**Kick-off: gait rehabilitation trainer**

Rehabilitation clinics need a way to get patients who can't stand unaided onto their feet and to practise stepping with one therapist. We will build a wheeled standing frame that lifts a seated patient upright, holds them there and moves both legs through slow steps on the spot. It is a mid-priced product, and we plan 300 a year.

**Patient**
- Up to 90 kg, 150 to 185 cm tall, entering from behind.
- Either foot, or the seat, must carry 900 N. Each forearm support must carry 450 N. The trunk support must hold a patient who slumps into it with 500 N.
- Sitting to standing in no more than 45 s.

**Stepping**
- 0 to 16 steps a minute, with at least 35° of hip swing and 55° of knee bend.
- If a leg cramps or resists, the machine stops it and turns back. The therapist sets the limit for each patient, from 20 to 50 N m at the knee.

**Safety**
- One failed contact must not keep anything moving after a stop.
- If power fails, one helper must be able to bring the patient back to sitting without tools. The patient must not fall or be left hanging.
- Fingers must be kept away from moving parts.

**Supply**
- 24 V, rated at 480 W, with at least 45 minutes of stepping on a charge.

**Size and place**
- Dry indoor rooms with smooth floors. One person pushes it between rooms.
- It passes a clear door opening of 900 mm with everything attached, and parks within a length of 1.3 m with the seat down.
- Mass 102 kg.
- It must not tip while a patient sits down on the seat, wherever on it they sit.

Processes and suppliers are open.

The designer's answer:

I start with the loads. A 90 kg patient is 900 N, and at some moment all of it stands on one foot, or on the rear edge of the seat. The rear must stay open, so nothing can tie the two sides together behind the patient. The frame becomes two side frames, joined by a bow at the front, a pair of cross rails at knee height and the console above them.

**One crank for a hip and a knee**

The obvious leg has a motor at each joint. With the knee bent 60°, the foot stands about 280 mm behind it, so 900 N gives 250 N m at the knee. A drive for that torque, hung on a moving leg, is heavy and must be accelerated twice a stride. I prefer one crank per leg, fixed to the frame. Its pin, on a 29 mm throw, carries a 100 mm coupler to the thigh and a 368.5 mm rod to a lobe in front of the knee. One turn swings the hip from -10° to +34° and bends the knee to 63°, straight in stance and bent in swing. The price is a fixed gait and a fixed 375 mm thigh.

With the shank at its longest, the middle of the foot plate rises at most by about 64 mm per radian of the crank. Half the patient's weight there asks 450 × 0.064 = 29 N m of the crank, and the whole weight 58 N m. A 24 V, 150 W wheelchair gearmotor gives 15 N m after its 100:1 worm. A 20-tooth pinion on a 75-tooth wheel turns that into 54 N m rated and 80 peak, enough for half the weight throughout and for all of it briefly. 3000 rpm / 375 is 8 rpm, which is 16 steps a minute from two legs. At peak the tooth force is 80 / 0.05625 = 1.4 kN. On module 1.5 and 16 mm width that is about 185 MPa at the pinion's root, so both gears are quenched and tempered 42CrMo4.

The wheel is also the crank. Shaft and crank pin are pressed into it 0.06 mm tight, and that fit alone holds the overhung crank together. The shaft runs in a double-row 3205 behind the wheel and a 6205 at the far end.

The crank pin is 21 mm thick in the wheel, 18 mm in the coupler and 15 mm in the rod; the knee stud has 15 mm in the rod too. At 18, 15 and 12 mm their fatigue margin would be only about 1.25 by estimate, too little for a standing patient. Each is at least a sixth thicker: 1.25 × (7/6)³ = 2.0. That leaves out the stud's spigot in the knee plate, still 12 mm thick round an M8 hole. The larger bushes leave only 4 mm of coupler and rod on each side, so the coupler is S355 and the rod 7075-T6.

The hip bearings are loaded by the foot's sideways offset. The foot's middle is 203.5 mm inboard of the outer bearing, and the bearings are 29 mm apart, so the inner one takes 900 × 203.5 / 29 = 6.3 kN from that alone. With the coupler's pull I estimate 14 kN, and 18 kN with the load on the heel. NUP 206 roller bearings are good for 36.5 kN static.

A force sensor pressed into the knee rod measures resistance: force times a lever of about 50 mm is the knee torque. The patient's weight shows up in it too. The controller therefore compares the first, slow stride with the band that this weight gives at each crank angle, and later strides with the first.

**Legs that fit, up to a point**

The shank telescopes by 100 mm in steps of 20. A dog point stands in a hole, so the length doesn't depend on how hard someone turns a lever. Hip to sole is 787 to 887 mm. At the longest setting the toe passes about 17 mm over the floor, so a longer shank would need a higher hip.

The shank is S355 with a 4 mm wall, because the slot for the cuff opens it. I estimate 160 MPa at the slot's ends. The 60 x 15 foot bar carries the foot 115 mm beside the inner shank: 900 × 115 / 2250 mm³ = 46 MPa.

**Lifting from behind**

The seat must rise about 470 mm and end up behind the hips. A straight lift would need an actuator some 630 mm long when closed, under a seat that is only 386 mm high. An arm that swings 89° about a pivot does it with 150 mm of stroke, in 30 s at 5 mm/s. With the seat down the actuator's lever is 97 mm. A patient on the pad's rear edge, 557 mm behind the pivot, asks 900 × 557 / 97 = 5.2 kN, and the actuator gives 6 kN. The arm is 30 mm square S355 tube with a 5 mm wall. Dropped weight can count double, and then it sees 2 × 900 × 557 / 3230 mm³ = 310 MPa; a 3 mm wall would see 430.

From the pad's rear edge the weight acts 928 mm behind the cross rails: 835 N m. If the two 40 x 25 x 3 tubes took all of it as twist, each half would see 209 N m, or 43 MPa. They bend as well, which is left to the load test.

The same seat could tip the frame. With the rear castors turned forward, the pad's edge is 158 mm behind their contact: 142 N m, or 284 N m when the patient drops onto it. The machine's own weight, taken no further forward than the columns' rear faces, gives 483 N m against it. With rear legs 100 mm shorter, the drop would set 464 against about 360 N m and tip the frame.

**Making 300 a year**

This volume doesn't pay for casting or injection tools. The frame is S235 tube and flat bar, sawn, mandrel-bent and welded in jigs, then painted white. Plates are laser-cut, and shafts and hubs turned. Bolts that would crush a tube pass through welded-in sleeves. The drive plate is machined loose in one set-up. All its holes go through, so one program serves left and right. Only the seat and forearm cushions need moulds, and foam moulds are simple.

I buy the gearmotors, actuator, force sensors, battery, screen, handset, stop button, castors, bearings and PTFE-lined bushes.

**Fingers, stops and cables**

Gears run behind a sheet guard. A boss on the wheel fills the guard's hole flush, so the crank pin passes no fixed edge. Thigh and rod stay 25 mm from the housing's lips, and two strip brushes close the opening round them.

The stop button has two contacts. One drops the relay coils; the other disables the gate drivers and lets the spring-applied brakes drop. The seat moves only while both legs stand straight, and the legs step only while the seat is up. Without power, the helper frees each motor with its lever, guides the leg straight and locks it again, then opens the back pad's buckle and presses the actuator's release. The seat sinks, damped, with the patient on it.

The battery sits low in the right column. Motor and signal cables hang in loops from plugs under the console to a grommet in each hip housing. The force sensor's lead has its own slack loop for the stride.

**Assembly and service**

Side frames, bow and running gear come first, then cross frame, battery and console. Each hip drive is built on the bench and screwed to its column; thigh, coupler, rod and shank follow, then seat, cables, covers, forearm supports and belts. The lug pin draws out from inside when the coupler's bushes wear. Its keeper screw and the knee stud's screw have thread-lock patches, because the load reverses every stride, and are renewed whenever they are taken out.

**Check against the brief**

- Patient mass: the pieces worked out above hold 900 N on foot and seat; the whole load path is to be tested. The fatigue margin of the crank pin and of the knee stud's journal is about 2.0 by estimate, and is to be tested. The fatigue of the stud's spigot, with its screw's preload, and of the shank at its slot has to be worked out before release.
- Stature: missed in part. The hip axis matches people up to about 163 cm. Taller patients stand with their hips above the machine's, held at shin, foot and trunk. For 185 cm the hip must adjust to 887 × 22 / 163 = 120 mm higher. The crank's housing has only 43 mm left under the column's top tube, so columns, thigh, knee rod and shank must adjust in length with it; the stride and its torque have to be worked out again.
- Forearms, 450 N each: to be tested.
- Slump of 500 N: I estimate 850 N at each belt slot. The bracket stands 1700 N on one slot at about 250 MPa in S355. The belts and buckles are to be tested.
- Lift time: met, 30 s.
- Steps, hip and knee: met, 16 a minute, 44° and 63°.
- Resistance limit: adjustable from 15 to 60 N m; its response is to be tested, above all in the first stride.
- Single failed contact and rescue: provided for, to be tested.
- Fingers: not met yet. Gears and housing are closed off, but below them the knee rod works against the thigh unguarded, and the seat's arm and lever are bare. They need covers, which the model lacks.
- Supply: met at rated load. Two motors at 8 A plus brakes and logic draw 17.5 A, 420 W. Both current limits together would draw 576 W for moments.
- Running time: 80 % of 20 Ah at 17.5 A is 55 minutes. Met.
- Door: met, about 825 mm over bolt heads and the handset's coiled lead, with the castors trailing.
- Parked length: met, 1150 mm with the seat slid out.
- Tipping: met for a patient at rest on the rear edge, 142 against 483 N m. A hard landing there, 2 × 900 × 0.158 = 284 N m, is to be tested, and with it how the long rear legs bear the bending. It also puts 2 × 5.2 = 10.4 kN on an actuator rated at 6 kN. That stays open: its maker must confirm this holding load, or a stronger one must go in, and then it is to be tested.
- Mass: missed. My groups add up to about 119 kg, 28 of them in the hip drives. Pushing by one person is to be tested. Losing 17 kg, and what the covers and an adjustable hip add, would probably take an aluminium frame at a higher price; would you accept the weight instead?
- Price: not costed.

The model that follows has neither the finger covers, nor the adjustable hip and leg, nor a lighter frame. The covers must be in before anyone uses the machine, and the adjustable hip and leg before anyone over 163 cm does.

design.py (build123d, millimetres) builds the pieces and their assembly, and ends with product, the parts list, where each made piece names the folder of its shop programs. Its other words: bodies: what moves as one, the first standing still; joins: how the copies of a body hold; joints: a tree, each at 0 in the pose drawn; loops: pins that close a linkage; couples: gears, screws, belts and cables; rolls: how it runs on the floor; cables: drawn only; order: each copy with the way it comes from, and how far; show: about six seconds of the product at work; along: threaded on before the wire is fixed; bends: pressed aside as the other moves; carries: the load of its use; yearly: how many are made in a year; spec: the ratings, loads, sizes and flows of such a product; drives: what moves each axis; tools: tool points with their payload. Part 1 of 5:

FILE: design.py
"""Gait rehabilitation trainer: a standing frame on castors with a lift seat and two stepping leg orthoses.

x runs forward to the console, y to the user's left, z up. The origin is on the floor under the columns' rear faces.
"""

import math

from build123d import *


RIGHT, LEFT = SIDES = (-1, 1)
THROUGH = 2000  # length of a cut that goes right through
CLEARANCE = {3: 3.4, 4: 4.5, 5: 5.5, 6: 6.6, 8: 9, 10: 11}  # ISO 273, medium
PITCH = {3: 0.5, 4: 0.7, 5: 0.8, 6: 1, 8: 1.25, 10: 1.5, 12: 1.75}
LEAD_IN = 0.5
RUNNING = 0.04  # taken off a pin that turns in a bush
SLIP = 0.2  # added to a hole that a tube is welded into
PRESS = 0.04  # added to a seat that is pressed in
BEARING_FIT = 0.01  # k6, under an inner ring
SEAT_FILLET, RING_CORNER = 1, 1.1  # at a shaft's shoulder, and on the inner ring that stands against it
WELD_PLAY = 0.4  # on each side of what turns between welded pieces
RIVET_HOLE, RIVET_HEAD = 6, 0.5  # M4 rivet nuts with reduced heads, on which the covers lie

# Base
TRACK = 365  # from the middle to each rail and column
TUBE_W, TUBE_H, TUBE_WALL, TUBE_R = 50, 25, 2, 3  # rails, columns, braces and console frame
RAIL_TOP = 125
RAIL_Z = RAIL_TOP - TUBE_H / 2
RAIL_REAR, RAIL_FRONT = -26, 470
PLUG_W, PLUG_H, PLUG_IN = 45, 20, 70  # rear legs and bow slide into the rails
REAR_END, BOW_X, BOW_R = -472, 555, 70
REAR_LEG_Z = RAIL_TOP - TUBE_WALL - PLUG_H / 2
REAR_SCREWS = [(-14, -12), (-14, 12)]
SPLICE_X = (435, 457)
CASTOR_X, CASTOR_TRAIL, CASTOR_H = -438, 24, 103  # so far back that a patient who drops onto the seat's edge doesn't tip the frame
CASTOR_STEM = 20
WHEEL_D, WHEEL_W, WHEEL_X = 75, 26, 443
FORK_W, FORK_L, FORK_T, FORK_R = 45, 50, 3, 22
BOW_MOVES = [BOW_X - BOW_R - RAIL_FRONT + PLUG_IN, (90, BOW_R), 2 * (TRACK - BOW_R), (90, BOW_R), BOW_X - BOW_R - RAIL_FRONT + PLUG_IN]

# Columns
COLUMN_L, COLUMN_H, COLUMN_R = 232, 935, 40
POST_X = (TUBE_H / 2, COLUMN_L - TUBE_H / 2)
POST_H = COLUMN_H - TUBE_H / 2 - COLUMN_R
HOOP_MOVES = [POST_H, (-90, COLUMN_R), POST_X[1] - POST_X[0] - 2 * COLUMN_R, (-90, COLUMN_R), POST_H]
COVER_T, COVER_INSET, BATTERY_PLATE_T = 1, 1, 1.2
COVER_ROWS = (15, 275, 570)  # above the rail
CORNER_SCREW = COLUMN_R * math.sqrt(0.5)
COVER_SCREWS = [(x, z) for z in COVER_ROWS for x in POST_X] + [(POST_X[0] + COLUMN_R - CORNER_SCREW, POST_H + CORNER_SCREW), (POST_X[1] - COLUMN_R + CORNER_SCREW, POST_H + CORNER_SCREW)]
BRACE_X, BRACE_RISE, BRACE_ANGLE, BRACE_R = 345, 140, 55, 45
LOOP_D, LOOP_Z, LOOP_SPAN, LOOP_OUT, LOOP_R = 22, 850, 144, 68, 36
LOOP_MOVES = [LOOP_OUT - LOOP_R, (-90, LOOP_R), LOOP_SPAN - 2 * LOOP_R, (-90, LOOP_R), LOOP_OUT - LOOP_R]
MOUNT, MOUNT_TAP, MOUNT_DRILL = (20, 30, 30), 14, 18  # blocks that carry the hip drive
MOUNT_SCREWS = [(x, z) for x in (TUBE_H + MOUNT[0] / 2, COLUMN_L - TUBE_H - MOUNT[0] / 2) for z in (878, 992)]
BATTERY_L, BATTERY_T, BATTERY_H = 150, 44, 275  # 7 x 8 cells of 18650 size
BATTERY_SCREWS = [(x, z) for x in (-60, 60) for z in (40, 240)]
CHARGE_Z = 215
BOLT_TUBE, BOLT_TUBE_WALL, WELD_CHAMFER = {6: 10, 8: 12}, 1.5, 1.5  # welded in and dressed flush where a bolt would crush a tube

# Cross rails
CROSS_H, CROSS_X, CROSS_R, CROSS_Z = 40, 356, 60, (482, 590)
CROSS_SECTION = TUBE_H, CROSS_H, 3, 4  # wall and corner
END_PLATE_T, END_BOLT_PITCH = 6, 29
CROSS_MID = sum(CROSS_Z) / 2
END_BOLTS = [k * END_BOLT_PITCH for k in (-3, 0, 3)]
SPARE_HOLES = [k * END_BOLT_PITCH for k in (5, 6)]  # for taller users
CROSS_LEG = CROSS_X - CROSS_R - COLUMN_L - END_PLATE_T
CROSS_MOVES = [CROSS_LEG, (90, CROSS_R), 2 * (TRACK - CROSS_R), (90, CROSS_R), CROSS_LEG]
BRACKET_BOLTS = [(y, z) for y in (-30, 30) for z in (-9, 9)]  # about the middle of each rail

# Seat
SEAT_PIVOT = (-15, 492)
BRACKET_W, BRACKET_H, BRACKET_T, LUG_T = 84, 154, 8, 5
BRACKET_X = CROSS_X - TUBE_H / 2 - BRACKET_T  # where the struts meet their plate
STRUT, STRUT_GAP, PROP, PROP_ANGLE = 35, 30, 30, 5
STRUT_WALL = 3
STRUT_ANGLE = math.degrees(math.atan2(CROSS_Z[1] - SEAT_PIVOT[1], BRACKET_X - SEAT_PIVOT[0]))
STRUT_L = math.dist(SEAT_PIVOT, (BRACKET_X, CROSS_Z[1]))
PROP_MEET = STRUT_ANGLE + PROP_ANGLE
PROP_L = ((CROSS_Z[1] - CROSS_Z[0]) * math.cos(math.radians(STRUT_ANGLE)) - STRUT / 2) / math.sin(math.radians(PROP_MEET))
SEAT_FORK_L, SEAT_FORK_R = 75, 19
SEAT_PIN_D, SEAT_BUSH_D, SEAT_BOSS_D, SEAT_BOSS_L = 20, 23, 36, 31  # bushes 20 x 23
ARM, ARM_WALL, ARM_DROP, ARM_R, ARM_L = 30, 5, 172, 70, 440
ARM_START = 9  # the coped end lies this far under the pivot
ARM_MOVES = [ARM_DROP - ARM_R - ARM_START, (-90, ARM_R), ARM_L - ARM_R]
LEVER_EYE, EYE_D, EYE_R, EYE_PIN_D = (63, -90), 10.2, 14, 10
ACTUATOR_L, STROKE, ACTUATOR_TILT = 310, 150, 7
ACTUATOR_ROD_D, ACTUATOR_HOME, ACTUATOR_MOTOR_AT, ACTUATOR_MOTOR = 28, 60, (-70, 20, -24), (58, 84)
ACTUATOR_NOSE, MOTOR_BOSS = 38, (16, 8)  # from the rod's eye to the tube, and round the motor's lower bearing
RELEASE_LEVER, RELEASE_HUB = (65, 14, 5), (18, 3)  # on the actuator and on each gearmotor, for the rescue without power
RELEASE_AT, RELEASE_ANGLE = (-70, -24, 0), -27  # the actuator's points forward under the lower rail
SLEEVE, SLEEVE_L, SLEEVE_X = 35, 135, -385
SEAT_KNOB_X, SEAT_TRAVEL, SEAT_SLOT = -370, (-20, 80), 10.5
SEAT_PITCH, SEAT_INDEX_HOLE, DOG_POINT = 20, 7.5, (7, 3)  # the knob's point stands in one of a row of holes
SEAT_PLATE = (230, 120, 4)
SEAT_SCREWS = [(x, y) for x in (-98, 98) for y in (-45, 45)]
SEAT_X, SEAT_L, SEAT_W, SEAT_CORNER = -368, 338, (244, 196), 34
BOARD_T, FOAM_T, VINYL_T, PAD_EDGE, WRAP = 12, 32, 1, 13, 18
INSERT_D, INSERT_L, INSERT_HOLE = 10, 10, 8

# Hip housing
HIP_BOX_X, HIP_BOX_Z, HIP_BOX_Y = (-92, 224), (850, 1027), (220, 340)
HIP_BOX_L, HIP_BOX_H, HIP_BOX_W = (b - a for a, b in (HIP_BOX_X, HIP_BOX_Z, HIP_BOX_Y))
BOX_X, BOX_Y, BOX_Z = (sum(pair) / 2 for pair in (HIP_BOX_X, HIP_BOX_Y, HIP_BOX_Z))
BOX_T, BOX_R, BOX_LIP = 3, 12, 5  # thigh and rod stay 25 from the lips, for the fingers
HIP_COVER_T, HIP_COVER_EDGE, TAB, TAB_T = 6, 5, 20, 5
COUNTERSINK = 11.2  # ISO 10642 M5
TABS = [(k * (HIP_BOX_L / 2 - BOX_T - TAB / 2), z) for k in SIDES for z in (-34, 34)]  # beside the air cushion
CLINCH_HOLE = 8.7  # for M6 clinch nuts
RIB_X, RIB_L, RIB_H, RIB_TIP, RIB_T, RIB_RELIEF = 94, 90, 24, 6, 3, 5  # under the top, to each side of the forearm base's middle, for the belts' pull
SIDE_PLATE_T, SIDE_SCREWS = 2, [(-77, 872), (-77, 972)]
GROMMET_Z, GROMMET_HOLE, GROMMET_BORE, GROMMET_D = 888, 20, 15, 25
DRIVE_PLATE_Y, DRIVE_PLATE_T = (317, 325), 8
CABLE_HOLE, TIE_W, TIE_T = (168, 996), 4.8, 1.2
HIP_FLOOR_Z, HIP_FLOOR_W = HIP_BOX_Z[0] + BOX_T, 18  # a strip on the lips and two brushes close the housing round thigh and rod
BRUSH_L, BRUSH_BACK, BRUSH_T, PARTING = HIP_BOX_L - 2 * (BOX_R + BOX_LIP) - 1, 6, 1.5, 6
BRISTLE_T, BRISTLE_ROOT = 1.5, 4
BRUSH_SCREWS, BRUSH_EDGE = (-110, 0, 110), 6  # from the middle of the housing, and from the edge of a holder's flange
FLOOR_SCREW_OFF, COVER_SCREW_UP = 8, 23  # from the floor's edge, and up the cover to where the cushion hides them
POST_TIE_Z = {RIGHT: CROSS_MID + SPARE_HOLES[1], LEFT: CROSS_MID + SPARE_HOLES[0]}  # a tie through a spare hole holds a cable to each front post

# Leg drive: one crank pin swings the thigh by a coupler and bends the knee by a rod
HIP, CRANK = (-16, 945), (94, 961)
THROW, COUPLER_L, ROD_L, THIGH_L = 29, 100, 368.5, 375
LUG_PIN, KNEE_PIN = (33, -72), (50, 24)  # on the thigh, and on the shank
CRANK_ANGLE = {RIGHT: 180, LEFT: -13}
MODULE, WHEEL_TEETH, PINION_TEETH, BACKLASH, GEAR_W, PINION_W = 1.5, 75, 20, 0.08, 16, 18
GEAR_Y, PINION_BEARING = 302, -76  # the wheel's middle, and the way from it to the pinion
GEAR_BORE, GEAR_KEY, PINION_BORE, PINION_KEY = 25, (8, 14, 4, 3.3), 14, (5, 16, 3, 2.3)  # DIN 6885: width, length, depth in shaft and hub
GUARD_T, GUARD_OFF, GUARD_SCREWS = 1.5, 25, [(147, 878), (147, 905)]
RIM_T, RIM_W, RIM_GAP, RIM_OPEN = 1, 16, 1.5, 28  # round the teeth, open by this angle to each side of the top
WHEEL_BOSS = (84, 3.5)  # it fills the guard's hole flush, so that the crank pin passes no fixed edge
GUARD_HOLES = (WHEEL_BOSS[0] + 3, 26)  # round that boss and the pinion's circlip
HOME_R, HOME_D, SENSOR_GAP = 47, 8, 1
CRANK_BEARING, BEARING = (25, 52, 20.6), (25, 52, 15)  # 3205 behind the wheel, for the pull on the overhung pin, and 6205 at the far end
HIP_BEARING = (30, 62, 16)  # two NUP 206, C0 36.5 kN: the offset of the foot puts 14 kN on the inner one
HIP_SHAFT_D, HIP_COPE, SHIELD_T = 36, 11, 1.5  # the hub's lip and a shield in its mouth keep the grease in
HOUSING_D, HOUSING_L, HOUSING_LIP, HOUSING_BORE, FLANGE_D, FLANGE_T, FLANGE_PCD = 61, 76, 2.5, 46, 84, 6, 73  # it reaches into the column
HUB_D, HUB_L, HUB_BORE, HUB_FLANGE_D, HUB_FLANGE_T, HUB_PCD, HUB_Y = 72, 50, 44, 98, 8, 85, 338  # the hip's housing and its outer end
HUB_SCREW_ANGLES = (30, 150, 210, 330)  # the driver passes beside the thigh
SPACER_L, HIP_SPACER_L, SHOULDER_D = 32, 13, 32  # between the inner rings
BEARING_SPAN, HIP_SPAN = CRANK_BEARING[2] + SPACER_L + BEARING[2], 2 * HIP_BEARING[2] + HIP_SPACER_L
GROOVES = {10: (9.6, 1.1), 14: (13.4, 1.1), 15: (14.3, 1.1), 20: (19, 1.3), 25: (23.9, 1.3), 30: (28.6, 1.6), 52: (55, 2.15), 62: (65, 2.15)}  # DIN 471 and DIN 472
CRANK_FLANGE_Y, HUB_SPIGOT = DRIVE_PLATE_Y[0] - FLANGE_T, HUB_Y - DRIVE_PLATE_Y[0]
GEARBOX_W, GEARBOX_HALF, WORM_OFFSET, MOTOR_D, MOTOR_L = 54, 35, 30, 70, 102
BRUSH_CAP, BRUSH_UP = (14, 3), 18  # above the motor's lower end
FREEWHEEL_AT = (16, -12)  # outward and up on the gearbox's rear face; the lever hangs in the column, behind the motor
GEARBOX_PILOT, MOTOR_SCREWS = 40, [(x, z) for x in (-27, 13) for z in (-27, 27)]  # the pinion passes through the pilot's bore
PIN_D, BUSH_D, BUSH_FLANGE, END_PLAY = 12, 14, 1, 0.2  # bushes 12 x 14
CRANK_PIN_D, CRANK_BUSH_D = 15, 17  # at both ends of the rod, and where the coupler turns on the thigh's lugs
COUPLER_PIN_D, COUPLER_BUSH_D = 18, 20  # where the coupler turns on the crank pin
PIN_ROOT_D, CRANK_ROOT_D, PIN_COLLAR_D = 18, 21, 26  # in the inner lug, in the wheel, and between wheel and coupler
CRANK_PRESS = 0.06  # added to the seats of shaft and pin in the wheel; this heavy fit alone holds the overhung crank together
PIN_FILLET = 0.6  # at the foot of the crank pin's journals, inside the lead-in of their bushes
ROD_FLOAT = 1  # the rod's play to each side on the knee stud
COUPLER_Y, COUPLER_T, COUPLER_W, ROD_W, ROD_T = 279, 10, 28, 25, 20
FORCE_AT, FORCE_HEAD, FORCE_LEAD_D = 45, (18, 8), 3  # a sensor in the rod, this far under the crank pin, measures the torque on the knee
LEAD_CLIP, LEAD_CLIP_AT = (9, 14, 12), (244, 966)  # on the housing's front wall
LEAD_LOOP = {RIGHT: (34, 76), LEFT: (25, 101)}  # behind and under the clip; the nearer a rod stands, the deeper hangs the slack for its stride
ROD_Y = COUPLER_Y - COUPLER_T / 2 - END_PLAY - BUSH_FLANGE - ROD_T / 2
ROD_FACES = (ROD_Y - ROD_T / 2 - BUSH_FLANGE - END_PLAY, ROD_Y + ROD_T / 2 + BUSH_FLANGE + END_PLAY)  # what holds it sideways
LUG_PLATE_T, LUG_H, LUG_LAP, LUG_R = 4, 44, 19, 15  # a lug lies on each side wall of the thigh, with the coupler between them
LUG_HEAD, KEEPER_R, LUG_FLOAT = (38, 2), 14, 0.5  # a screw through the pin's head keeps it in and still

# Legs
LEG_Y = 260
THIGH_D, THIGH_WALL, BOSS_D, COPE = 30, 3, 32, 7
KNEE_GAP, INNER_PLATE_T, OUTER_PLATE_T = 55, 10, 8
KNEE_BOSS_L, SHIM_T = KNEE_GAP - 2 * (BUSH_FLANGE + WELD_PLAY), (KNEE_GAP - TUBE_W) / 2
KNEE_BOLTS, KNEE_PLATE_W, KNEE_PLATE_END = (-31, -56), 30, -68
LOBE, LOBE_R = (27, 16), 42
SHANK_TOP, SHANK_END = -19, -375
SHANK_D, SHANK_WALL, SHANK_R = 30, 4, 5  # the cuff's slot opens it where it bears the foot's offset
INNER_W, INNER_D = (side - 2 * SHANK_WALL - 1 for side in (TUBE_W, SHANK_D))
CUFF_Z, CUFF_TRAVEL, SLOT_W = -100, (-80, 0), 6.5
GUIDE_PIN, GUIDE_PIN_Z = (6, 40), 15  # keeps the cuff's bracket square in its slot
SHANK_PIN_Z, SHANK_PITCH, SHANK_TRAVEL, INNER_L, INNER_WALL, STUD_GUIDE = -352, 20, (-40, 60), 230, 5, 8.2  # at its longest the toe just clears the floor
INDEX_HOLE, INDEX_POINT = 6, (5.5, 3)  # shanks and forearm posts hang by a hole on the dog point of an M8 stud, whose shoulder clamps them
INDEX_PLAY = (INDEX_HOLE - INDEX_POINT[0]) / 2
SHANK_STOP, POST_STOP_Z, STOP_SLOT = (12, -297), 1092, 4.5  # an M4 screw runs in a slot and ends their travel
FOOT_Z = SHANK_END - 100  # top of the foot bar
FOOT_Y, FOOT_BAR_T, FOOT_BAR_W, FOOT_BAR_X = 124, 15, 60, 8  # its weld takes the patient's whole weight at every stride
FOOT_SCREWS, FOOT_WINDOW = [(x, y) for x in (-20, 20) for y in (-47, 47)], (72, 34)  # about the bar's middle under the foot
FOOT_W, FOOT_T, HEEL_X, TOE_X = 126, 3, -105, 205
FOOT_SIDE = [(-48, 6), (-48, 78), (-22, 78), (38, 25), (72, 25), (90, 46), (156, 46), (156, 6)]
STRAP_W, STRAP_T, STRAP_BAR, STRAP_SLOT = 50, 1.5, 7, 5
HEEL_STRAP_Z, INSTEP_X = 45, 123
INSTEP_RISE, INSTEP_R = 40, 40
TAB_L, TAB_WEB, RING_WIRE, RING_SPAN = 16, 1, 4, 16  # the ring that a strap is drawn back through, on its tab
STRAP_SEAM, STRAP_TAIL = 20, 100  # the tail holds by hook and loop; half of it can be let out
CUFF_Y, CUFF_SIZE, CUFF_T, CUFF_H, CUFF_FRONT_R, CUFF_REAR_R = 130, 156, 10, 156, 26, 54
FLAP_ANGLE, FLAP_L, FLAP_R = 20, 14, 12  # the outer end laps over the inner one, so that the cuff closes on a thin calf too
CUFF_SHIFT, CUFF_SCREWS = (-22, 8), [(y, z) for y in (-44, 44) for z in (-36, 36)]
CUFF_PLATE, CUFF_BAR = (110, 92, 5), (50, 6)
CUFF_BACKING, WING_ROOM = (102, 88, 6), 8  # clamps the cloth to the plate, under the foam
CLAMP_LEG, CLAMP_H, CLAMP_T = 20, 56, 4
WEB_T, CUFF_STRAP_W, BUCKLE_BAR, BUCKLE_SPAN = 1.5, 38, 4, 52
CUFF_BUCKLE_Y, CUFF_BUCKLE_SPAN, CUFF_SEAM, CUFF_TAIL = -8, 36, 35, 130
FACING_T, STITCH_GAP = 1, 0.1  # cloth on the pads, and between layers that are sewn together

# Forearm supports and belts
POSTS_X, POST_SPAN, SOCKET_D, SOCKET_WALL, SOCKET_H, POST_D, POST_WALL = 55, 220, 28, 2.5, 92, 22, 3
POST_PLACES = [(s * POST_SPAN / 2, 0) for s in SIDES]
POST_L, POST_HOLE = 140, 24  # the posts reach down into the hip housing, and stay 44 deep in their sockets at the top
ARM_BASE, ARM_BASE_SCREWS = (268, 100, 5), [(k * x, y) for k in SIDES for x in (50, 84) for y in (-25, 25)]
ARM_KNOB_Z, ARM_PLATE_Z, ARM_TRAVEL, ARM_PITCH = 1110, 1160, (-20, 60), 20
ARM_PLATE, ARM_PAD_SCREWS = (276, 110, 5), [(x, y) for x in (-118, 118) for y in (-36, 36)]
ARM_PAD, ARM_PAD_CORNER, ARM_PAD_RISE, ARM_PAD_RAMP = (290, 122), 24, 18, (-10, 55)
GRIP_AT, GRIP_D, GRIP_L = (163, -18), 29, 127  # from the middle of the forearm plate, inward
BELT_Z, BELT_W, BELT_SEAM, BELT_TAIL = 1112, 50, 75, 170  # 30 of each tail let the pads out to a trunk 290 deep
BELT_BRACKET_T, BELT_WEB, FINGER_X, FINGER_W, FINGER_R, BELT_SLOT_X, BELT_SLOT = 8, 17, 68, 26, 12, 69, 6
BELT_Y = BOX_Y - ARM_PLATE[1] / 2 + BELT_BRACKET_T / 2 - 2
TRUNK_H, TRUNK_T, TRUNK_FLAT, TRUNK_WING, TRUNK_ANGLE, TRUNK_R, BINDING_W = 232, 10, 92, 96, 13, 60, 8
LOOP_W, LOOP_OPEN = 50, 96  # an open buckle's half passes through a loop
AIR_PAD, AIR_PAD_AT, BULB_AT = (256, 152, 58), (56, 944), (172, 190, 615)

# Console, in its own frame: x up the slope, z square to the panels
CONSOLE_AT, CONSOLE_TILT, CONSOLE_L, CONSOLE_R, PANEL_T = (262, 928), 23, 190, 80, 2
CONSOLE_Y = TRACK + TUBE_W / 2 - TUBE_H / 2
CONSOLE_ARM = CONSOLE_L - TUBE_H / 2 - CONSOLE_R
CONSOLE_MOVES = [CONSOLE_ARM, (90, CONSOLE_R), 2 * (CONSOLE_Y - CONSOLE_R), (90, CONSOLE_R), CONSOLE_ARM]
PANEL_SCREWS = [(x, y) for x in (TUBE_H / 2, CONSOLE_L - TUBE_H / 2) for y in (-285, 0, 285)] + [(65, s * CONSOLE_Y) for s in SIDES]
CONSOLE_LEG_Z, CONSOLE_LEG_D, CONSOLE_LEG_R, CHEEK_T, BACK_T, BACK_TOP = 790, 48, 38, 3, 6, 1025
CONSOLE_BOLTS = (853, 907)
COLUMN_HOLES = [CROSS_MID + z for z in END_BOLTS + SPARE_HOLES] + list(CONSOLE_BOLTS)
LEG_SPACER_L = CONSOLE_LEG_D - CHEEK_T - BACK_T
HANDLE_D, HANDLE_Z, HANDLE_TILT, HANDLE_RUN, HANDLE_R, HANDLE_END, HANDLE_GRIP_D = 25, 1005, 30, 150, 45, 185, 33  # the grips stand 35 clear of the console
SCREEN_AT, SCREEN, SCREEN_CUT, SCREEN_STUDS = (96, 0), (118, 186), (100, 166), [(x, y) for x in (-54, 54) for y in (-87, 87)]
STOP_AT, STOP_HOLE = (112, -322), 22.3
SWITCH_AT, SWITCH_CUT = (62, -343), (19.2, 13)
VENT_AT, VENT = (44, 345), (20, 11)
SADDLES, SADDLE = [(148, s * 210) for s in SIDES], (10, 8, 33)  # they hold the motors' leads
SOCKETS, SOCKET_HOLE = [(120, -275), (76, -275), (130, 270), (92, 270), (54, 270), (92, 150)], 16.2  # GX16; the last takes the handset
INLET_AT, INLET_HOLE = (92, -155), 21.2
SOCKET_FLANGE, SOCKET_SCREW = (44, 26, 2.5), 17  # the inlet and the handset's socket are screwed on from outside
FLANGED = [INLET_AT, SOCKETS[-1]]
SOCKET_SCREWS = [(x + k * SOCKET_SCREW, y) for x, y in FLANGED for k in SIDES]
PCB, PCB_AT, PCB_HOLES, STANDOFF_D, STANDOFF_L = (120, 220, 1.6), (95, 0), [(x, y) for x in (-55, 55) for y in (-105, 0, 105)], 4.2, 8
PCB_HOLE_D = 3.2
HANDSET, HANDSET_AT, HANDSET_BOOT = (52, 130, 22), (259, 990), 24
HANDSET_KEYS = [(x, 48 - 18 * row) for x in (-11, 11) for row in range(5)]
TIE_Y, SEAT_CABLE_D = (110, 250), 6
TERMINALS = {  # on the board
    "battery": (-8, -100), "right motor": (36, -100), "right signals": (-35, -102), "stop": (-52, -28), "switch": (-52, -88),
    "left motor": (36, 100), "seat": (3, 100), "seat signal": (-52, 66), "left signals": (-38, 102), "handset": (-14.5, 102), "screen": (-52, 88),
}


# ---------------------------------------------------------------- geometry of the linkages


def polar(length, angle, start=(0, 0)):
    return (start[0] + length * math.cos(math.radians(angle)), start[1] + length * math.sin(math.radians(angle)))


def flat(point, y=0):
    """A point of the side view, in space."""
    return (point[0], y, point[1])


def bearing_of(a, b):
    return math.degrees(math.atan2(b[1] - a[1], b[0] - a[0]))


def elbow(a, reach_a, b, reach_b):
    """Where a link from a meets a link from b, to the right of the way from a to b."""
    span = math.dist(a, b)
    return polar(reach_a, bearing_of(a, b) - math.degrees(math.acos((reach_a**2 + span**2 - reach_b**2) / (2 * reach_a * span))), a)


def leg_pose(crank_angle):
    """Pins and link angles of a leg in the side view; angles count forward from plumb."""
    pin = polar(THROW, crank_angle, CRANK)
    lug = elbow(HIP, math.hypot(*LUG_PIN), pin, COUPLER_L)
    thigh = bearing_of(HIP, lug) - bearing_of((0, 0), LUG_PIN)
    knee = polar(THIGH_L, thigh - 90, HIP)
    stud = elbow(knee, math.hypot(*KNEE_PIN), pin, ROD_L)
    return {"pin": pin, "lug": lug, "knee": knee, "stud": stud, "thigh": thigh, "shank": bearing_of(knee, stud) - bearing_of((0, 0), KNEE_PIN)}


POSE = {s: leg_pose(CRANK_ANGLE[s]) for s in SIDES}
PINION = polar(MODULE * (WHEEL_TEETH + PINION_TEETH) / 2, PINION_BEARING, CRANK)
SENSOR = polar(HOME_R, 0, CRANK)
FLANGE_SCREWS = [polar(FLANGE_PCD / 2, 45 + 90 * k) for k in range(4)]
HUB_SCREWS = [polar(HUB_PCD / 2, angle) for angle in HUB_SCREW_ANGLES]
ROD_EYE = (SEAT_PIVOT[0] + LEVER_EYE[0], SEAT_PIVOT[1] + LEVER_EYE[1])
REAR_EYE = polar(ACTUATOR_L, ACTUATOR_TILT, ROD_EYE)
RAISED_EYE = elbow(SEAT_PIVOT, math.hypot(*LEVER_EYE), REAR_EYE, ACTUATOR_L + STROKE)
SEAT_SWING = bearing_of(SEAT_PIVOT, ROD_EYE) - bearing_of(SEAT_PIVOT, RAISED_EYE)


def walk(start, heading, moves, aside=0):
    """The stretches of a path of straights (a length) and bends (angle, radius), each as its points, and the last heading."""
    stretches = []
    for move in moves:
        if isinstance(move, tuple):
            angle, radius = move
            hand = math.copysign(90, angle)
            centre = polar(radius, heading + hand, start)
            marks = [(polar(radius, heading - hand + angle * k, centre), heading + angle * k) for k in (0, 0.5, 1)]
        else:
            marks = [(start, heading), (polar(move, heading, start), heading)]
        stretches.append([polar(aside, way + 90, point) for point, way in marks])
        start, heading = marks[-1]
    return stretches, heading


def path_end(start, heading, moves):
    return walk(start, heading, moves)[0][-1][-1]


def edges_of(stretches):
    return [Edge.make_line(*points) if len(points) == 2 else Edge.make_three_point_arc(*points) for points in stretches]


def strip(thickness, start, heading, moves):
    """The section of a bent strip about its middle line."""
    one, other = (walk(start, heading, moves, k * thickness / 2)[0] for k in SIDES)
    return Face(Wire(edges_of([*one, [one[-1][-1], other[-1][-1]], *[points[::-1] for points in other[::-1]], [other[0][0], one[0][0]]])).fix_degenerate_edges(1e-4))


def box_section(w, h, wall, r=TUBE_R):
    with BuildSketch() as section:
        RectangleRounded(w, h, r)
        RectangleRounded(w - 2 * wall, h - 2 * wall, r - wall, mode=Mode.SUBTRACT)
    return section.sketch


def ring_section(d, wall):
    with BuildSketch() as section:
        Circle(d / 2)
        Circle(d / 2 - wall, mode=Mode.SUBTRACT)
    return section.sketch


def sweep_tube(section, plane, start, heading, moves):
    """Sweeps a section, whose x lies in the plane of the bends, along a path in that plane."""
    line = plane * Wire(edges_of(walk(start, heading, moves)[0]))
    way = plane.from_local_coords(polar(1, heading)) - plane.origin
    sweep(Plane(plane.from_local_coords(start), x_dir=plane.z_dir.cross(way), z_dir=way) * section, line)


def holes(plane, d, points, length=THROUGH):
    """Holes square to a plane, reaching length / 2 to each side of it."""
    with Locations(plane), Locations(*points):
        Cylinder(d / 2, length, mode=Mode.SUBTRACT)


def sleeve_holes(face, d, points):
    """Holes in the near wall of a tube for the sleeves of its bolts, chamfered for the weld."""
    r = (BOLT_TUBE[d] + SLIP) / 2
    with Locations(face), Locations(*points):
        Cylinder(r, TUBE_H, mode=Mode.SUBTRACT)
        Cone(r, r + WELD_CHAMFER, WELD_CHAMFER, align=HIGH, mode=Mode.SUBTRACT)


def revolve_steps(steps, start=0):
    """A shaft along z of (diameter, length) steps, with a lead-in at both ends."""
    points, z = [(0, start)], start
    for d, length in steps:
        points += [(d / 2, z), (d / 2, z + length)]
        z += length
    points[1:2] = [(points[1][0] - LEAD_IN, start), (points[1][0], start + LEAD_IN)]
    points[-1:] = [(points[-1][0], z - LEAD_IN), (points[-1][0] - LEAD_IN, z), (0, z)]
    revolve(Plane.XZ * Face(Wire.make_polygon(points)), Axis.Z)


def fillet_shoulder(shaft, z, radius=SEAT_FILLET):
    """Rounds the foot of the shoulder that a bearing stands against."""
    fillet(shaft.edges().filter_by(GeomType.CIRCLE).filter_by_position(Axis.Z, z - 0.01, z + 0.01).sort_by(SortBy.RADIUS)[0], radius)


def bore(d, z0, z1):
    """A through bore along z, with a lead-in at both ends."""
    r = d / 2
    revolve(Plane.XZ * Face(Wire.make_polygon([(0, z0), (r + LEAD_IN, z0), (r, z0 + LEAD_IN), (r, z1 - LEAD_IN), (r + LEAD_IN, z1), (0, z1)])), Axis.Z, mode=Mode.SUBTRACT)


def tapped_hole(d, thread, drilled):
    """The room of a blind tapped hole that goes up from z = 0, with its drill's point."""
    core = round(d - PITCH[d] + 0.01, 1) / 2
    return Solid.revolve(Plane.XZ * Face(Wire.make_polygon([(0, 0), (d / 2, 0), (d / 2, thread), (core, thread), (core, drilled), (0, drilled + 0.6 * core)])), 360, Axis.Z)


def backward(start, heading, moves):
    """The same path from its other end."""
    return path_end(start, heading, moves), walk(start, heading, moves)[1] + 180, [(-move[0], move[1]) if isinstance(move, tuple) else move for move in moves[::-1]]


def taut(*pegs):
    """The path of webbing that is drawn tight past pegs (centre, radius); one on its right has a negative radius."""
    headings, moves = [], []
    for (a, ra), (b, rb) in zip(pegs, pegs[1:]):
        run = math.sqrt(math.dist(a, b) ** 2 - (rb - ra) ** 2)
        headings.append(bearing_of(a, b) - math.degrees(math.atan2(rb - ra, run)))
        moves += [((headings[-1] - headings[-2] + 180) % 360 - 180, abs(ra)), run] if moves else [run]
    return polar(pegs[0][1], headings[0] - 90, pegs[0][0]), headings[0], moves


def eye_moves(hand, radius, thickness):
    """Webbing goes round a bar, to its left (1) or right (-1), and comes down on itself again."""
    lean, ease = 20, 6
    cos, sin = polar(1, lean)
    return [(hand * (180 + lean), radius), (radius * (1 + cos) - ease * (1 - cos) - thickness - STITCH_GAP) / sin, (-hand * lean, ease)]


def laid_back(path, hand, radius, tail, thickness=WEB_T):
    """The path with an eye at its end, and a tail that follows it back."""
    eye = eye_moves(hand, radius, thickness)
    moves, back = [*path[2], *eye], backward(*path)[2]
    back[0] += path_end((0, 0), 0, eye)[0]
    for move in back:
        if tail <= 0:
            break
        if isinstance(move, tuple):
            bend = move[1] + math.copysign(thickness + STITCH_GAP, move[0] * hand)
            length = abs(math.radians(move[0])) * bend
            moves.append((move[0] * min(1, tail / length), bend))
        else:
            length = move
            moves.append(min(length, tail))
        tail -= length
    return *path[:2], moves


def webbing(path, width, thickness=WEB_T):
    with BuildPart() as strap:
        extrude(strip(thickness, *path), width / 2, both=True)
    return strap.part


def clip_end(d, spare=2):
    """The steps of a shaft's end from the near side of its circlip groove."""
    return [GROOVES[round(d)], (d, spare)]


LOW = (Align.CENTER, Align.CENTER, Align.MIN)
HIGH = (Align.CENTER, Align.CENTER, Align.MAX)


# ---------------------------------------------------------------- base and columns


def make_side_rail():
    with BuildPart() as rail:
        extrude(Plane.YZ.offset(RAIL_REAR) * box_section(TUBE_W, TUBE_H, TUBE_WALL), RAIL_FRONT - RAIL_REAR)
        holes(Plane.XY.offset(TUBE_H / 2), CLEARANCE[6], REAR_SCREWS, TUBE_H)
        holes(Plane.XZ, CLEARANCE[8], [(x, 0) for x in SPLICE_X])
    return rail.part


def make_rear_leg():
    with BuildPart() as leg:
        with BuildSketch(Plane.YZ.offset(REAR_END)):
            RectangleRounded(PLUG_W, PLUG_H, 2)
        extrude(amount=RAIL_REAR + PLUG_IN - REAR_END)
        holes(Plane.XY, 6, REAR_SCREWS)
        holes(Plane.XY, 12, [(CASTOR_X, 0)])  # M12, for the castor's stem
    return leg.part


def make_front_bow():
    with BuildPart() as bow:
        sweep_tube(box_section(PLUG_W, PLUG_H, TUBE_WALL), Plane.XY, (RAIL_FRONT - PLUG_IN, -TRACK), 0, BOW_MOVES)
        holes(Plane.XZ, CLEARANCE[8], [(x, 0) for x in SPLICE_X])
    return bow.part


FORK_DROP, FORK_TIP = RAIL_TOP - TUBE_H - WHEEL_D / 2, 18
FORK_LEG, FORK_BEND = FORK_DROP + FORK_TIP - 2 * FORK_T, (-90, 1.5 * FORK_T)
FORK_PATH = ((FORK_T - FORK_W) / 2, -FORK_DROP - FORK_TIP), 90, [FORK_LEG, FORK_BEND, FORK_W - 4 * FORK_T, FORK_BEND, FORK_LEG]


def make_wheel_fork():
    with BuildPart() as fork:
        extrude(Plane.YZ * strip(FORK_T, *FORK_PATH), FORK_L / 2, both=True)
        fillet(fork.edges().filter_by(Axis.Y).group_by(Axis.Z)[0], FORK_R)
        holes(Plane.XZ, CLEARANCE[8], [(0, -FORK_DROP)])
    return fork.part


def make_column_hoop():
    with BuildPart() as hoop:
        sweep_tube(box_section(TUBE_H, TUBE_W, TUBE_WALL), Plane.XZ, (POST_X[0], 0), 90, HOOP_MOVES)
        holes(Plane.XZ, RIVET_HOLE, COVER_SCREWS)
        holes(Plane.YZ.offset(POST_X[1]), CLEARANCE[8], [(0, z - RAIL_TOP) for z in COLUMN_HOLES], 2 * TUBE_H)
        sleeve_holes(Plane.YZ.offset(COLUMN_L), 8, [(0, z - RAIL_TOP) for z in COLUMN_HOLES])
    return hoop.part


def bolt_tube(d, length):
    with BuildPart() as tube:
        extrude(ring_section(BOLT_TUBE[d], BOLT_TUBE_WALL), -length)
    return tube.part


def make_column_sleeve():
    return bolt_tube(8, TUBE_H - TUBE_WALL)


def make_column_cover():
    with BuildPart() as cover:
        with BuildSketch(Plane.XZ) as outline:
            with Locations((COLUMN_L / 2, COLUMN_H / 2)):
                Rectangle(COLUMN_L - 2 * COVER_INSET, COLUMN_H - 2 * COVER_INSET)
            fillet(outline.vertices().group_by(Axis.Y)[-1], COLUMN_R + TUBE_H / 2 - COVER_INSET)
            fillet(outline.vertices().group_by(Axis.Y)[0], 2)
        extrude(amount=COVER_T / 2, both=True)
        holes(Plane.XZ, CLEARANCE[4], COVER_SCREWS)
    return cover.part


BRACE_RUN = (BRACE_X - COLUMN_L - BRACE_R * (1 - math.cos(math.radians(BRACE_ANGLE)))) / math.sin(math.radians(BRACE_ANGLE))
BRACE_MOVES = [BRACE_RISE, (BRACE_ANGLE, BRACE_R), BRACE_RUN + 10]  # with stock for the mitre


def make_brace():
    with BuildPart() as brace:
        sweep_tube(box_section(TUBE_H, TUBE_W, TUBE_WALL), Plane.XZ, (0, 0), 90, BRACE_MOVES)
        split(bisect_by=Plane.YZ.offset(COLUMN_L - BRACE_X))
        holes(Plane.YZ.offset(-TUBE_H / 2), 3, [(0, 20)], TUBE_H)  # weld vent
    return brace.part


def make_loop_handle():
    with BuildPart() as handle:
        sweep_tube(ring_section(LOOP_D, TUBE_WALL), Plane.XZ, (0, 0), 180, LOOP_MOVES)
        holes(Plane.XY.offset(-LOOP_D / 2), 3, [(-10, 0)], LOOP_D)  # weld vent
    return handle.part


def make_drive_mount():
    with BuildPart() as mount:
        Box(*MOUNT, align=LOW)
        add(tapped_hole(8, MOUNT_TAP, MOUNT_DRILL), mode=Mode.SUBTRACT)
    return mount.part


def make_battery_plate():
    with BuildPart() as plate:
        with BuildSketch(Plane.XZ):
            with Locations((COLUMN_L / 2, (COVER_ROWS[0] + COVER_ROWS[1]) / 2)):
                RectangleRounded(COLUMN_L - 2 * COVER_INSET, COVER_ROWS[1] - COVER_ROWS[0] + 24, 4)
        extrude(amount=BATTERY_PLATE_T / 2, both=True)
        holes(Plane.XZ, CLEARANCE[4], COVER_SCREWS[:4] + [(COLUMN_L / 2 + x, z) for x, z in BATTERY_SCREWS])
        holes(Plane.XZ, 16, [(COLUMN_L / 2, CHARGE_Z)])  # for the charger's plug
    return plate.part


# ---------------------------------------------------------------- cross frame and seat


def make_cross_rail():
    with BuildPart() as rail:
        sweep_tube(box_section(*CROSS_SECTION), Plane.XY, (COLUMN_L + END_PLATE_T, -TRACK), 0, CROSS_MOVES)
        holes(Plane.YZ, CLEARANCE[6], BRACKET_BOLTS)
        sleeve_holes(-Plane.YZ.offset(CROSS_X - TUBE_H / 2), 6, BRACKET_BOLTS)
    return rail.part


def make_rail_sleeve():
    return bolt_tube(6, TUBE_H - CROSS_SECTION[2])


def make_end_plate():
    with BuildPart() as plate:
        with BuildSketch(Plane.YZ):
            RectangleRounded(TUBE_W, 2 * END_BOLTS[-1] + 28, 4)
        extrude(amount=END_PLATE_T)
        holes(Plane.YZ, CLEARANCE[8], [(0, z) for z in END_BOLTS])
    return plate.part


UPRIGHT_L = CROSS_Z[1] - CROSS_Z[0] - CROSS_H


def make_upright():
    with BuildPart() as upright:
        extrude(box_section(*CROSS_SECTION), UPRIGHT_L / 2, both=True)
        holes(Plane.YZ.offset(-TUBE_H / 2), 3, [(0, 0)], TUBE_H)  # weld vent
    return upright.part


def make_bracket_plate():
    with BuildPart() as plate:
        with BuildSketch(Plane.YZ):
            RectangleRounded(BRACKET_W, BRACKET_H, 5)
        extrude(amount=BRACKET_T)
        holes(Plane.YZ, CLEARANCE[6], [(y, z + rail - CROSS_MID) for rail in CROSS_Z for y, z in BRACKET_BOLTS])
        holes(Plane.YZ, 6, [(0, CROSS_Z[0] - CROSS_MID)])  # vents the lower strut
    return plate.part


def make_upper_strut():
    with BuildPart() as strut:
        extrude(Plane.YZ.offset(STRUT_GAP) * box_section(STRUT, STRUT, STRUT_WALL, 4), STRUT_L)
        split(bisect_by=Plane((STRUT_L, 0, 0), z_dir=flat(polar(1, 180 - STRUT_ANGLE))))
    return strut.part


def make_lower_strut():
    with BuildPart() as strut:
        extrude(Plane.YZ.offset(-PROP_L - 50) * box_section(PROP, PROP, TUBE_WALL), PROP_L + 60)
        split(bisect_by=Plane((0, 0, 0), z_dir=flat(polar(1, 180 + PROP_ANGLE))))
        split(bisect_by=Plane((-PROP_L, 0, 0), z_dir=flat(polar(1, PROP_MEET - 90))))
    return strut.part


def make_seat_fork():
    with BuildPart() as fork:
        with BuildSketch(Plane.XZ):
            Circle(SEAT_FORK_R)
            with Locations((SEAT_FORK_L / 2, 0)):
                RectangleRounded(SEAT_FORK_L, STRUT - 2 * TUBE_R - 2, 3)
        extrude(amount=LUG_T / 2, both=True)
        holes(Plane.XZ, SEAT_PIN_D, [(0, 0)])
    return fork.part


def make_actuator_lug():
    plate, rail = BRACKET_X - REAR_EYE[0], CROSS_Z[0] - REAR_EYE[1]  # the bracket plate and the lower rail, from the pin
    under = CROSS_MID - BRACKET_H / 2 - REAR_EYE[1]  # it reaches under the plate's edge
    with BuildPart() as lug:
        with BuildSketch(Plane.XZ) as outline:
            Polygon((plate - 42, rail + 10), (plate - 42, rail - 10), (plate - 14, rail - 12), (plate - 14, -EYE_R), (EYE_R, -EYE_R), (EYE_R, under), (plate, under), (plate, rail + 10), align=None)
            fillet(outline.vertices().group_by(Axis.Y)[0] + outline.vertices().group_by(Axis.X)[-1].sort_by(Axis.Y)[1:], 12)
        extrude(amount=LUG_T / 2, both=True)
        holes(Plane.XZ, EYE_PIN_D, [(0, 0)])
    return lug.part


def make_seat_arm():
    with BuildPart() as arm:
        sweep_tube(box_section(ARM, ARM, ARM_WALL, 6), Plane.XZ, (0, -ARM_START), -90, ARM_MOVES)
        holes(Plane.XZ, SEAT_BOSS_D, [(0, 0)])
        with BuildSketch(Plane.XY.offset(-ARM_DROP)):
            with Locations((SEAT_KNOB_X + sum(SEAT_TRAVEL) / 2, 0)):
                SlotOverall(SEAT_TRAVEL[1] - SEAT_TRAVEL[0] + 10, SEAT_SLOT)
        extrude(amount=-ARM, mode=Mode.SUBTRACT)
        holes(Plane.XY.offset(ARM / 2 - ARM_DROP), SEAT_INDEX_HOLE, [(SEAT_KNOB_X + x, 0) for x in range(SEAT_TRAVEL[0], SEAT_TRAVEL[1] + 1, SEAT_PITCH)], ARM)
    return arm.part


def make_seat_boss():
    with BuildPart() as boss:
        revolve_steps([(SEAT_BOSS_D, SEAT_BOSS_L)], -SEAT_BOSS_L / 2)
        bore(SEAT_BUSH_D, -SEAT_BOSS_L / 2, SEAT_BOSS_L / 2)
    return boss.part


def make_seat_lever():
    with BuildPart() as lever:
        with BuildSketch(Plane.XZ) as outline:
            Polygon((-8, -42), (-8, -102), (LEVER_EYE[0] + EYE_R, LEVER_EYE[1] - EYE_R), (LEVER_EYE[0] + EYE_R, LEVER_EYE[1] + EYE_R - 4), (16, -42), align=None)
            fillet(outline.vertices().group_by(Axis.X)[-1], 12)
            fillet(outline.vertices().group_by(Axis.X)[0], 3)
        extrude(amount=LUG_T / 2, both=True)
        holes(Plane.XZ, EYE_PIN_D, [LEVER_EYE])
    return lever.part


SEAT_GRIP = STRUT + 2 * LUG_T


def make_seat_pin():
    """It is tight in one fork, so that only the bushes turn on it."""
    with BuildPart() as pin:
        revolve_steps([(26, 3), (SEAT_PIN_D + PRESS, LUG_T), (SEAT_PIN_D - RUNNING, SEAT_GRIP - LUG_T + 2 * WELD_PLAY), *clip_end(SEAT_PIN_D - RUNNING)], -3)
    return pin.part


EYE_GRIP = ARM + 2 * LUG_T + WELD_PLAY


def make_actuator_pin():
    """It is tight in one lug. Head and circlip are low, as the knee cuffs pass close by."""
    with BuildPart() as pin:
        revolve_steps([(14, 2), (EYE_PIN_D + PRESS, LUG_T), (EYE_PIN_D - RUNNING, EYE_GRIP - LUG_T), *clip_end(EYE_PIN_D - RUNNING, 1.5)], -2)
    return pin.part


def make_seat_sleeve():
    with BuildPart() as sleeve:
        extrude(Plane.YZ * box_section(SLEEVE, SLEEVE, TUBE_WALL), SLEEVE_L / 2, both=True)
        holes(Plane.XY.offset(-SLEEVE / 2), CLEARANCE[10], [(SEAT_KNOB_X - SLEEVE_X, 0)], SLEEVE)
    return sleeve.part


def make_seat_plate():
    with BuildPart() as plate:
        with BuildSketch():
            RectangleRounded(*SEAT_PLATE[:2], 8)
        extrude(amount=SEAT_PLATE[2])
        holes(Plane.XY, CLEARANCE[6], SEAT_SCREWS)
    return plate.part


def seat_outline(grow=0):
    with BuildSketch() as outline:
        Polygon((-SEAT_L / 2, -SEAT_W[0] / 2), (SEAT_L / 2, -SEAT_W[1] / 2), (SEAT_L / 2, SEAT_W[1] / 2), (-SEAT_L / 2, SEAT_W[0] / 2), align=None)
        fillet(outline.vertices(), SEAT_CORNER)
        if grow:
            offset(amount=grow)
    return outline.sketch


def seat_cushion(bottom, grow=0):
    with BuildPart() as cushion:
        extrude(Plane.XY.offset(bottom) * seat_outline(grow), BOARD_T + FOAM_T + grow - bottom)
        fillet(cushion.edges().group_by(Axis.Z)[-1], PAD_EDGE + grow)
    return cushion.part


def arm_outline(grow=0):
    with BuildSketch() as outline:
        RectangleRounded(ARM_PAD[0] + 2 * grow, ARM_PAD[1] + 2 * grow, ARM_PAD_CORNER + grow)
    return outline.sketch


def arm_cushion(bottom, grow=0):
    low = BOARD_T + FOAM_T + grow
    with BuildPart() as cushion:
        with BuildSketch(Plane.XZ) as side:  # it rises under the wrist
            Polygon((-ARM_PAD[0], bottom), (ARM_PAD[0], bottom), (ARM_PAD[0], low + ARM_PAD_RISE), (ARM_PAD_RAMP[1], low + ARM_PAD_RISE), (ARM_PAD_RAMP[0], low), (-ARM_PAD[0], low), align=None)
            fillet(side.vertices().filter_by_position(Axis.X, *ARM_PAD_RAMP), 90)
        extrude(amount=ARM_PAD[1], both=True)
        extrude(arm_outline(grow), 100, both=True, mode=Mode.INTERSECT)
        fillet([e for e in cushion.edges() if e.bounding_box().min.Z > bottom + 1 and e.bounding_box().size.Y < ARM_PAD[1] - 1], PAD_EDGE + grow)
    return cushion.part


def pad_board(outline, screws):
    with BuildPart() as board:
        extrude(outline(), BOARD_T)
        holes(Plane.XY, INSERT_HOLE, screws)
    return board.part


def pad_cover(cushion, outline):
    """Vinyl drawn over foam and board and turned under the board's edge."""
    with BuildPart() as cover:
        add(cushion(-VINYL_T, VINYL_T))
        add(cushion(0), mode=Mode.SUBTRACT)
        extrude(outline(-WRAP), -2 * VINYL_T, mode=Mode.SUBTRACT)
    return cover.part


def make_seat_board():
    return pad_board(seat_outline, SEAT_SCREWS)


def make_seat_foam():
    return seat_cushion(BOARD_T)


def make_seat_cover():
    return pad_cover(seat_cushion, seat_outline)

def make_seat_lining():
    """Black cloth that hides the board between the cover's edge and the plate."""
    with BuildPart() as lining:
        with BuildSketch():
            add(seat_outline(-WRAP))
            RectangleRounded(SEAT_PLATE[0] + 1, SEAT_PLATE[1] + 1, 8, mode=Mode.SUBTRACT)
        extrude(amount=-FACING_T)
    return lining.part


# ---------------------------------------------------------------- hip drive


def in_box(point):
    """A point of the side view, from the middle of the hip housing."""
    return (point[0] - BOX_X, point[1] - BOX_Z)


BOX_BEND, BOX_END, BOX_TOP = (-90, BOX_R - BOX_T / 2), HIP_BOX_H - 2 * BOX_R, HIP_BOX_L - 2 * BOX_R
HOUSING_PATH = (BOX_LIP - BOX_TOP / 2, (BOX_T - HIP_BOX_H) / 2), 180, [BOX_LIP, BOX_BEND, BOX_END, BOX_BEND, BOX_TOP, BOX_BEND, BOX_END, BOX_BEND, BOX_LIP]


def make_hip_housing():
    with BuildPart() as housing:
        extrude(Plane.XZ * strip(BOX_T, *HOUSING_PATH), HIP_BOX_W / 2, both=True)
        holes(Plane.XY.offset(HIP_BOX_H / 2), CLINCH_HOLE, [(POSTS_X - BOX_X + x, y) for x, y in ARM_BASE_SCREWS], 20)
        holes(Plane.XY.offset(HIP_BOX_H / 2), POST_HOLE, [(POSTS_X - BOX_X + x, y) for x, y in POST_PLACES], 20)
        holes(Plane.YZ.offset(HIP_BOX_L / 2), GROMMET_HOLE, [(0, GROMMET_Z - BOX_Z)], 20)
    return housing.part


def make_drive_plate():
    with BuildPart() as plate:
        with BuildSketch(Plane.XZ):
            RectangleRounded(HIP_BOX_L - 2 * BOX_T, HIP_BOX_H - 2 * BOX_T, BOX_R - BOX_T + 1)
        extrude(amount=DRIVE_PLATE_T / 2, both=True)
        for centre, seat, d, screws in ((HIP, HUB_D, 6, HUB_SCREWS), (CRANK, HOUSING_D, CLEARANCE[6], FLANGE_SCREWS), (PINION, GEARBOX_PILOT, 6, MOTOR_SCREWS)):
            x, z = in_box(centre)
            holes(Plane.XZ, seat, [(x, z)])
            holes(Plane.XZ, d, [(x + a, z + b) for a, b in screws])
        holes(Plane.XZ, CLEARANCE[8], [in_box(p) for p in MOUNT_SCREWS])
        holes(Plane.XZ, 4, [in_box(p) for p in SIDE_SCREWS + GUARD_SCREWS])
        holes(Plane.XZ, 8, [in_box(SENSOR)])  # M8 x 1
        holes(Plane.XZ, GROMMET_HOLE, [in_box(CABLE_HOLE)])
    return plate.part


def make_housing_rib():
    """From the corner between drive plate and top, inward along +y."""
    with BuildPart() as rib:
        with BuildSketch(Plane.YZ):
            Polygon((0, -RIB_H), (RIB_L, -RIB_TIP), (RIB_L, 0), (RIB_RELIEF, 0), (0, -RIB_RELIEF), align=None)
        extrude(amount=RIB_T / 2, both=True)
    return rib.part


def make_hip_floor():
    """From its inner edge outward along +y; it laps both lips and lies against the drive plate."""
    with BuildPart() as floor:
        Box(HIP_BOX_L - 2 * BOX_R, HIP_FLOOR_W, BOX_T, align=(Align.CENTER, Align.MIN, Align.MIN))
        holes(Plane.XY, 4, [(x, FLOOR_SCREW_OFF) for x in BRUSH_SCREWS])
    return floor.part


def make_cover_tab():
    with BuildPart() as tab:
        with BuildSketch(Plane.XZ):
            RectangleRounded(TAB, TAB, 1)
        extrude(amount=TAB_T / 2, both=True)
        holes(Plane.XZ, 5, [(0, 0)])
    return tab.part


def make_hip_cover():
    with BuildPart() as cover:
        with BuildSketch():
            RectangleRounded(HIP_BOX_L, HIP_BOX_H, BOX_R)
        extrude(amount=HIP_COVER_T)
        fillet(cover.edges().group_by(Axis.Z)[-1], HIP_COVER_EDGE)
        with Locations(Plane.XY.offset(HIP_COVER_T)), Locations(*TABS):
            CounterSinkHole(CLEARANCE[5] / 2, COUNTERSINK / 2, counter_sink_angle=90)
        holes(Plane.XY, 4, [(x, HIP_FLOOR_Z + COVER_SCREW_UP - BOX_Z) for x in BRUSH_SCREWS])
    return cover.part


def make_side_plate():
    with BuildPart() as plate:
        with BuildSketch(Plane.XZ) as outline:
            with Locations((-HIP_BOX_L / 2, 0)):
                Rectangle(-HIP_BOX_X[0] - 3, HIP_BOX_H, align=(Align.MIN, Align.CENTER))
            fillet(outline.vertices().group_by(Axis.X)[0], BOX_R)
        extrude(amount=SIDE_PLATE_T / 2, both=True)
        holes(Plane.XZ, CLEARANCE[4], [in_box(p) for p in SIDE_SCREWS])
    return plate.part


RIM_R = [MODULE * (teeth + 2) / 2 + RIM_GAP + RIM_T / 2 for teeth in (WHEEL_TEETH, PINION_TEETH)]
RIM_LEAN = math.degrees(math.acos((RIM_R[0] - RIM_R[1]) / math.dist(CRANK, PINION)))  # from the line of centres to where the rim leaves each gear
RIM_RUN, RIM_START = math.dist(CRANK, PINION) * math.sin(math.radians(RIM_LEAN)), 90 + RIM_OPEN
RIM_PATH = polar(RIM_R[0], RIM_START, CRANK), RIM_START + 90, [
    (360 + PINION_BEARING - RIM_LEAN - RIM_START, RIM_R[0]), RIM_RUN, (2 * RIM_LEAN, RIM_R[1]), RIM_RUN, (90 - RIM_OPEN - PINION_BEARING - RIM_LEAN, RIM_R[0]),
]


def make_guard_wall():
    """It covers both gears from inside; x and z are those of the side view."""
    wheel, pinion = (r + RIM_T / 2 for r in RIM_R)
    front, low, rear = CRANK[0] + wheel, PINION[1] - pinion, PINION_BEARING - RIM_LEAN
    with BuildPart() as wall:
        with BuildSketch(Plane.XZ) as outline:
            Polygon(polar(wheel, rear, CRANK), polar(pinion, rear, PINION), (PINION[0], low), (front, low), (front, CRANK[1]), align=None)
            fillet(outline.vertices().group_by(Axis.X)[-1].sort_by(Axis.Y)[0], 6)
            for centre, r in ((CRANK, wheel), (PINION, pinion)):
                with Locations(centre):
                    Circle(r)
        extrude(amount=GUARD_T / 2, both=True)
        split(bisect_by=Plane.XY.offset(CRANK[1] + wheel - 3), keep=Keep.BOTTOM)  # it passes under the clinch nuts
        for d, centre in zip(GUARD_HOLES, (CRANK, PINION)):
            holes(Plane.XZ, d, [centre])
        holes(Plane.XZ, CLEARANCE[4], GUARD_SCREWS)
    return wall.part


def make_guard_rim():
    with BuildPart() as rim:
        extrude(Plane.XZ * strip(RIM_T, *RIM_PATH), RIM_W / 2, both=True)
    return rim.part


def bearing_seat(outside, lip_bore, held, length):
    """H7, with a lip at z = 0 and a circlip's groove behind the length that is held."""
    r, clip, (groove, slot) = outside / 2, HOUSING_LIP + held, GROOVES[outside]
    bore(lip_bore, 0, length)
    turned(
        (0, HOUSING_LIP), (r, HOUSING_LIP), (r, clip), (groove / 2, clip), (groove / 2, clip + slot), (r, clip + slot), (r, length - LEAD_IN), (r + LEAD_IN, length), (0, length),
        mode=Mode.SUBTRACT,
    )


def make_bearing_housing():
    """The shaft slides in with both bearings on it; the lip stops the near one and the circlip the far one."""
    with BuildPart() as housing:
        revolve_steps([(FLANGE_D, FLANGE_T), (HOUSING_D - RUNNING, HOUSING_L - FLANGE_T)])
        bearing_seat(BEARING[1], HOUSING_BORE, BEARING_SPAN, HOUSING_L)
        holes(Plane.XY, 6, FLANGE_SCREWS)
    return housing.part


def make_hip_hub():
    """Lip and circlip hold the outer bearing; the inner one's outer ring floats at the mouth, close to the thigh."""
    with BuildPart() as hub:
        revolve_steps([(HUB_D - RUNNING, HUB_SPIGOT), (HUB_FLANGE_D, HUB_FLANGE_T), (HUB_D, HUB_L - HUB_SPIGOT - HUB_FLANGE_T)])
        bearing_seat(HIP_BEARING[1], HUB_BORE, HIP_BEARING[2], HUB_L)
        holes(Plane.XY, CLEARANCE[6], HUB_SCREWS)
    return hub.part


def make_hip_shield():
    """It is bonded into the hub's mouth, and runs close to the bearing's inner ring."""
    return make_ring(HUB_BORE, HIP_BEARING[1] - SLIP / 2, SHIELD_T)


def inner_spacer(d, shaft, length):
    """It hands the force of the press from one inner ring to the next, so that none goes through the balls or rollers."""
    with BuildPart() as spacer:
        revolve_steps([(d, length)])
        bore(shaft + SLIP, 0, length)
    return spacer.part


def make_bearing_spacer():
    return inner_spacer(SHOULDER_D, BEARING[0], SPACER_L)


def make_hip_spacer():
    return inner_spacer(HIP_SHAFT_D, HIP_BEARING[0], HIP_SPACER_L)


def gear_outline(teeth):
    """Involute teeth of 20 degrees, the first on the x axis."""
    pitch = MODULE * teeth / 2
    base, tip, root = pitch * math.cos(math.radians(20)), pitch + MODULE, pitch - 1.25 * MODULE
    involute = lambda r: math.degrees(math.tan(math.acos(base / r)) - math.acos(base / r))
    half = lambda r: math.degrees((math.pi * MODULE / 2 - BACKLASH) / (2 * pitch)) + involute(pitch) - involute(max(r, base))
    radii, stretches = (max(root, base), pitch, tip), []
    for k in range(teeth):
        middle, step = 360 * k / teeth, 360 / teeth
        rise, fall = [polar(r, middle - half(r)) for r in radii], [polar(r, middle + half(r)) for r in radii[::-1]]
        foot = [polar(root, middle - half(root)), polar(root, middle + half(root)), polar(root, middle + step - half(root))]
        stretches += [[foot[0], rise[0]]] * (root < base) + [rise, [rise[-1], fall[0]], fall] + [[fall[-1], foot[1]]] * (root < base) + [foot[1:]]
    return Face(Wire(edges_of(stretches)))


def hub_keyway(d, key, width):
    with Locations((0, d / 2 + key[3], 0)):
        Box(key[0], d / 2, width, align=(Align.CENTER, Align.MAX, Align.CENTER), mode=Mode.SUBTRACT)


def shaft_keyway(d, key, z):
    with BuildSketch(Plane((0, d / 2 - key[2], z), x_dir=(0, 0, 1), z_dir=(0, 1, 0))) as seat:
        SlotOverall(key[1], key[0])
    extrude(seat.sketch, d, mode=Mode.SUBTRACT)


WHEEL_HUB_L = GEAR_W + WHEEL_BOSS[1]
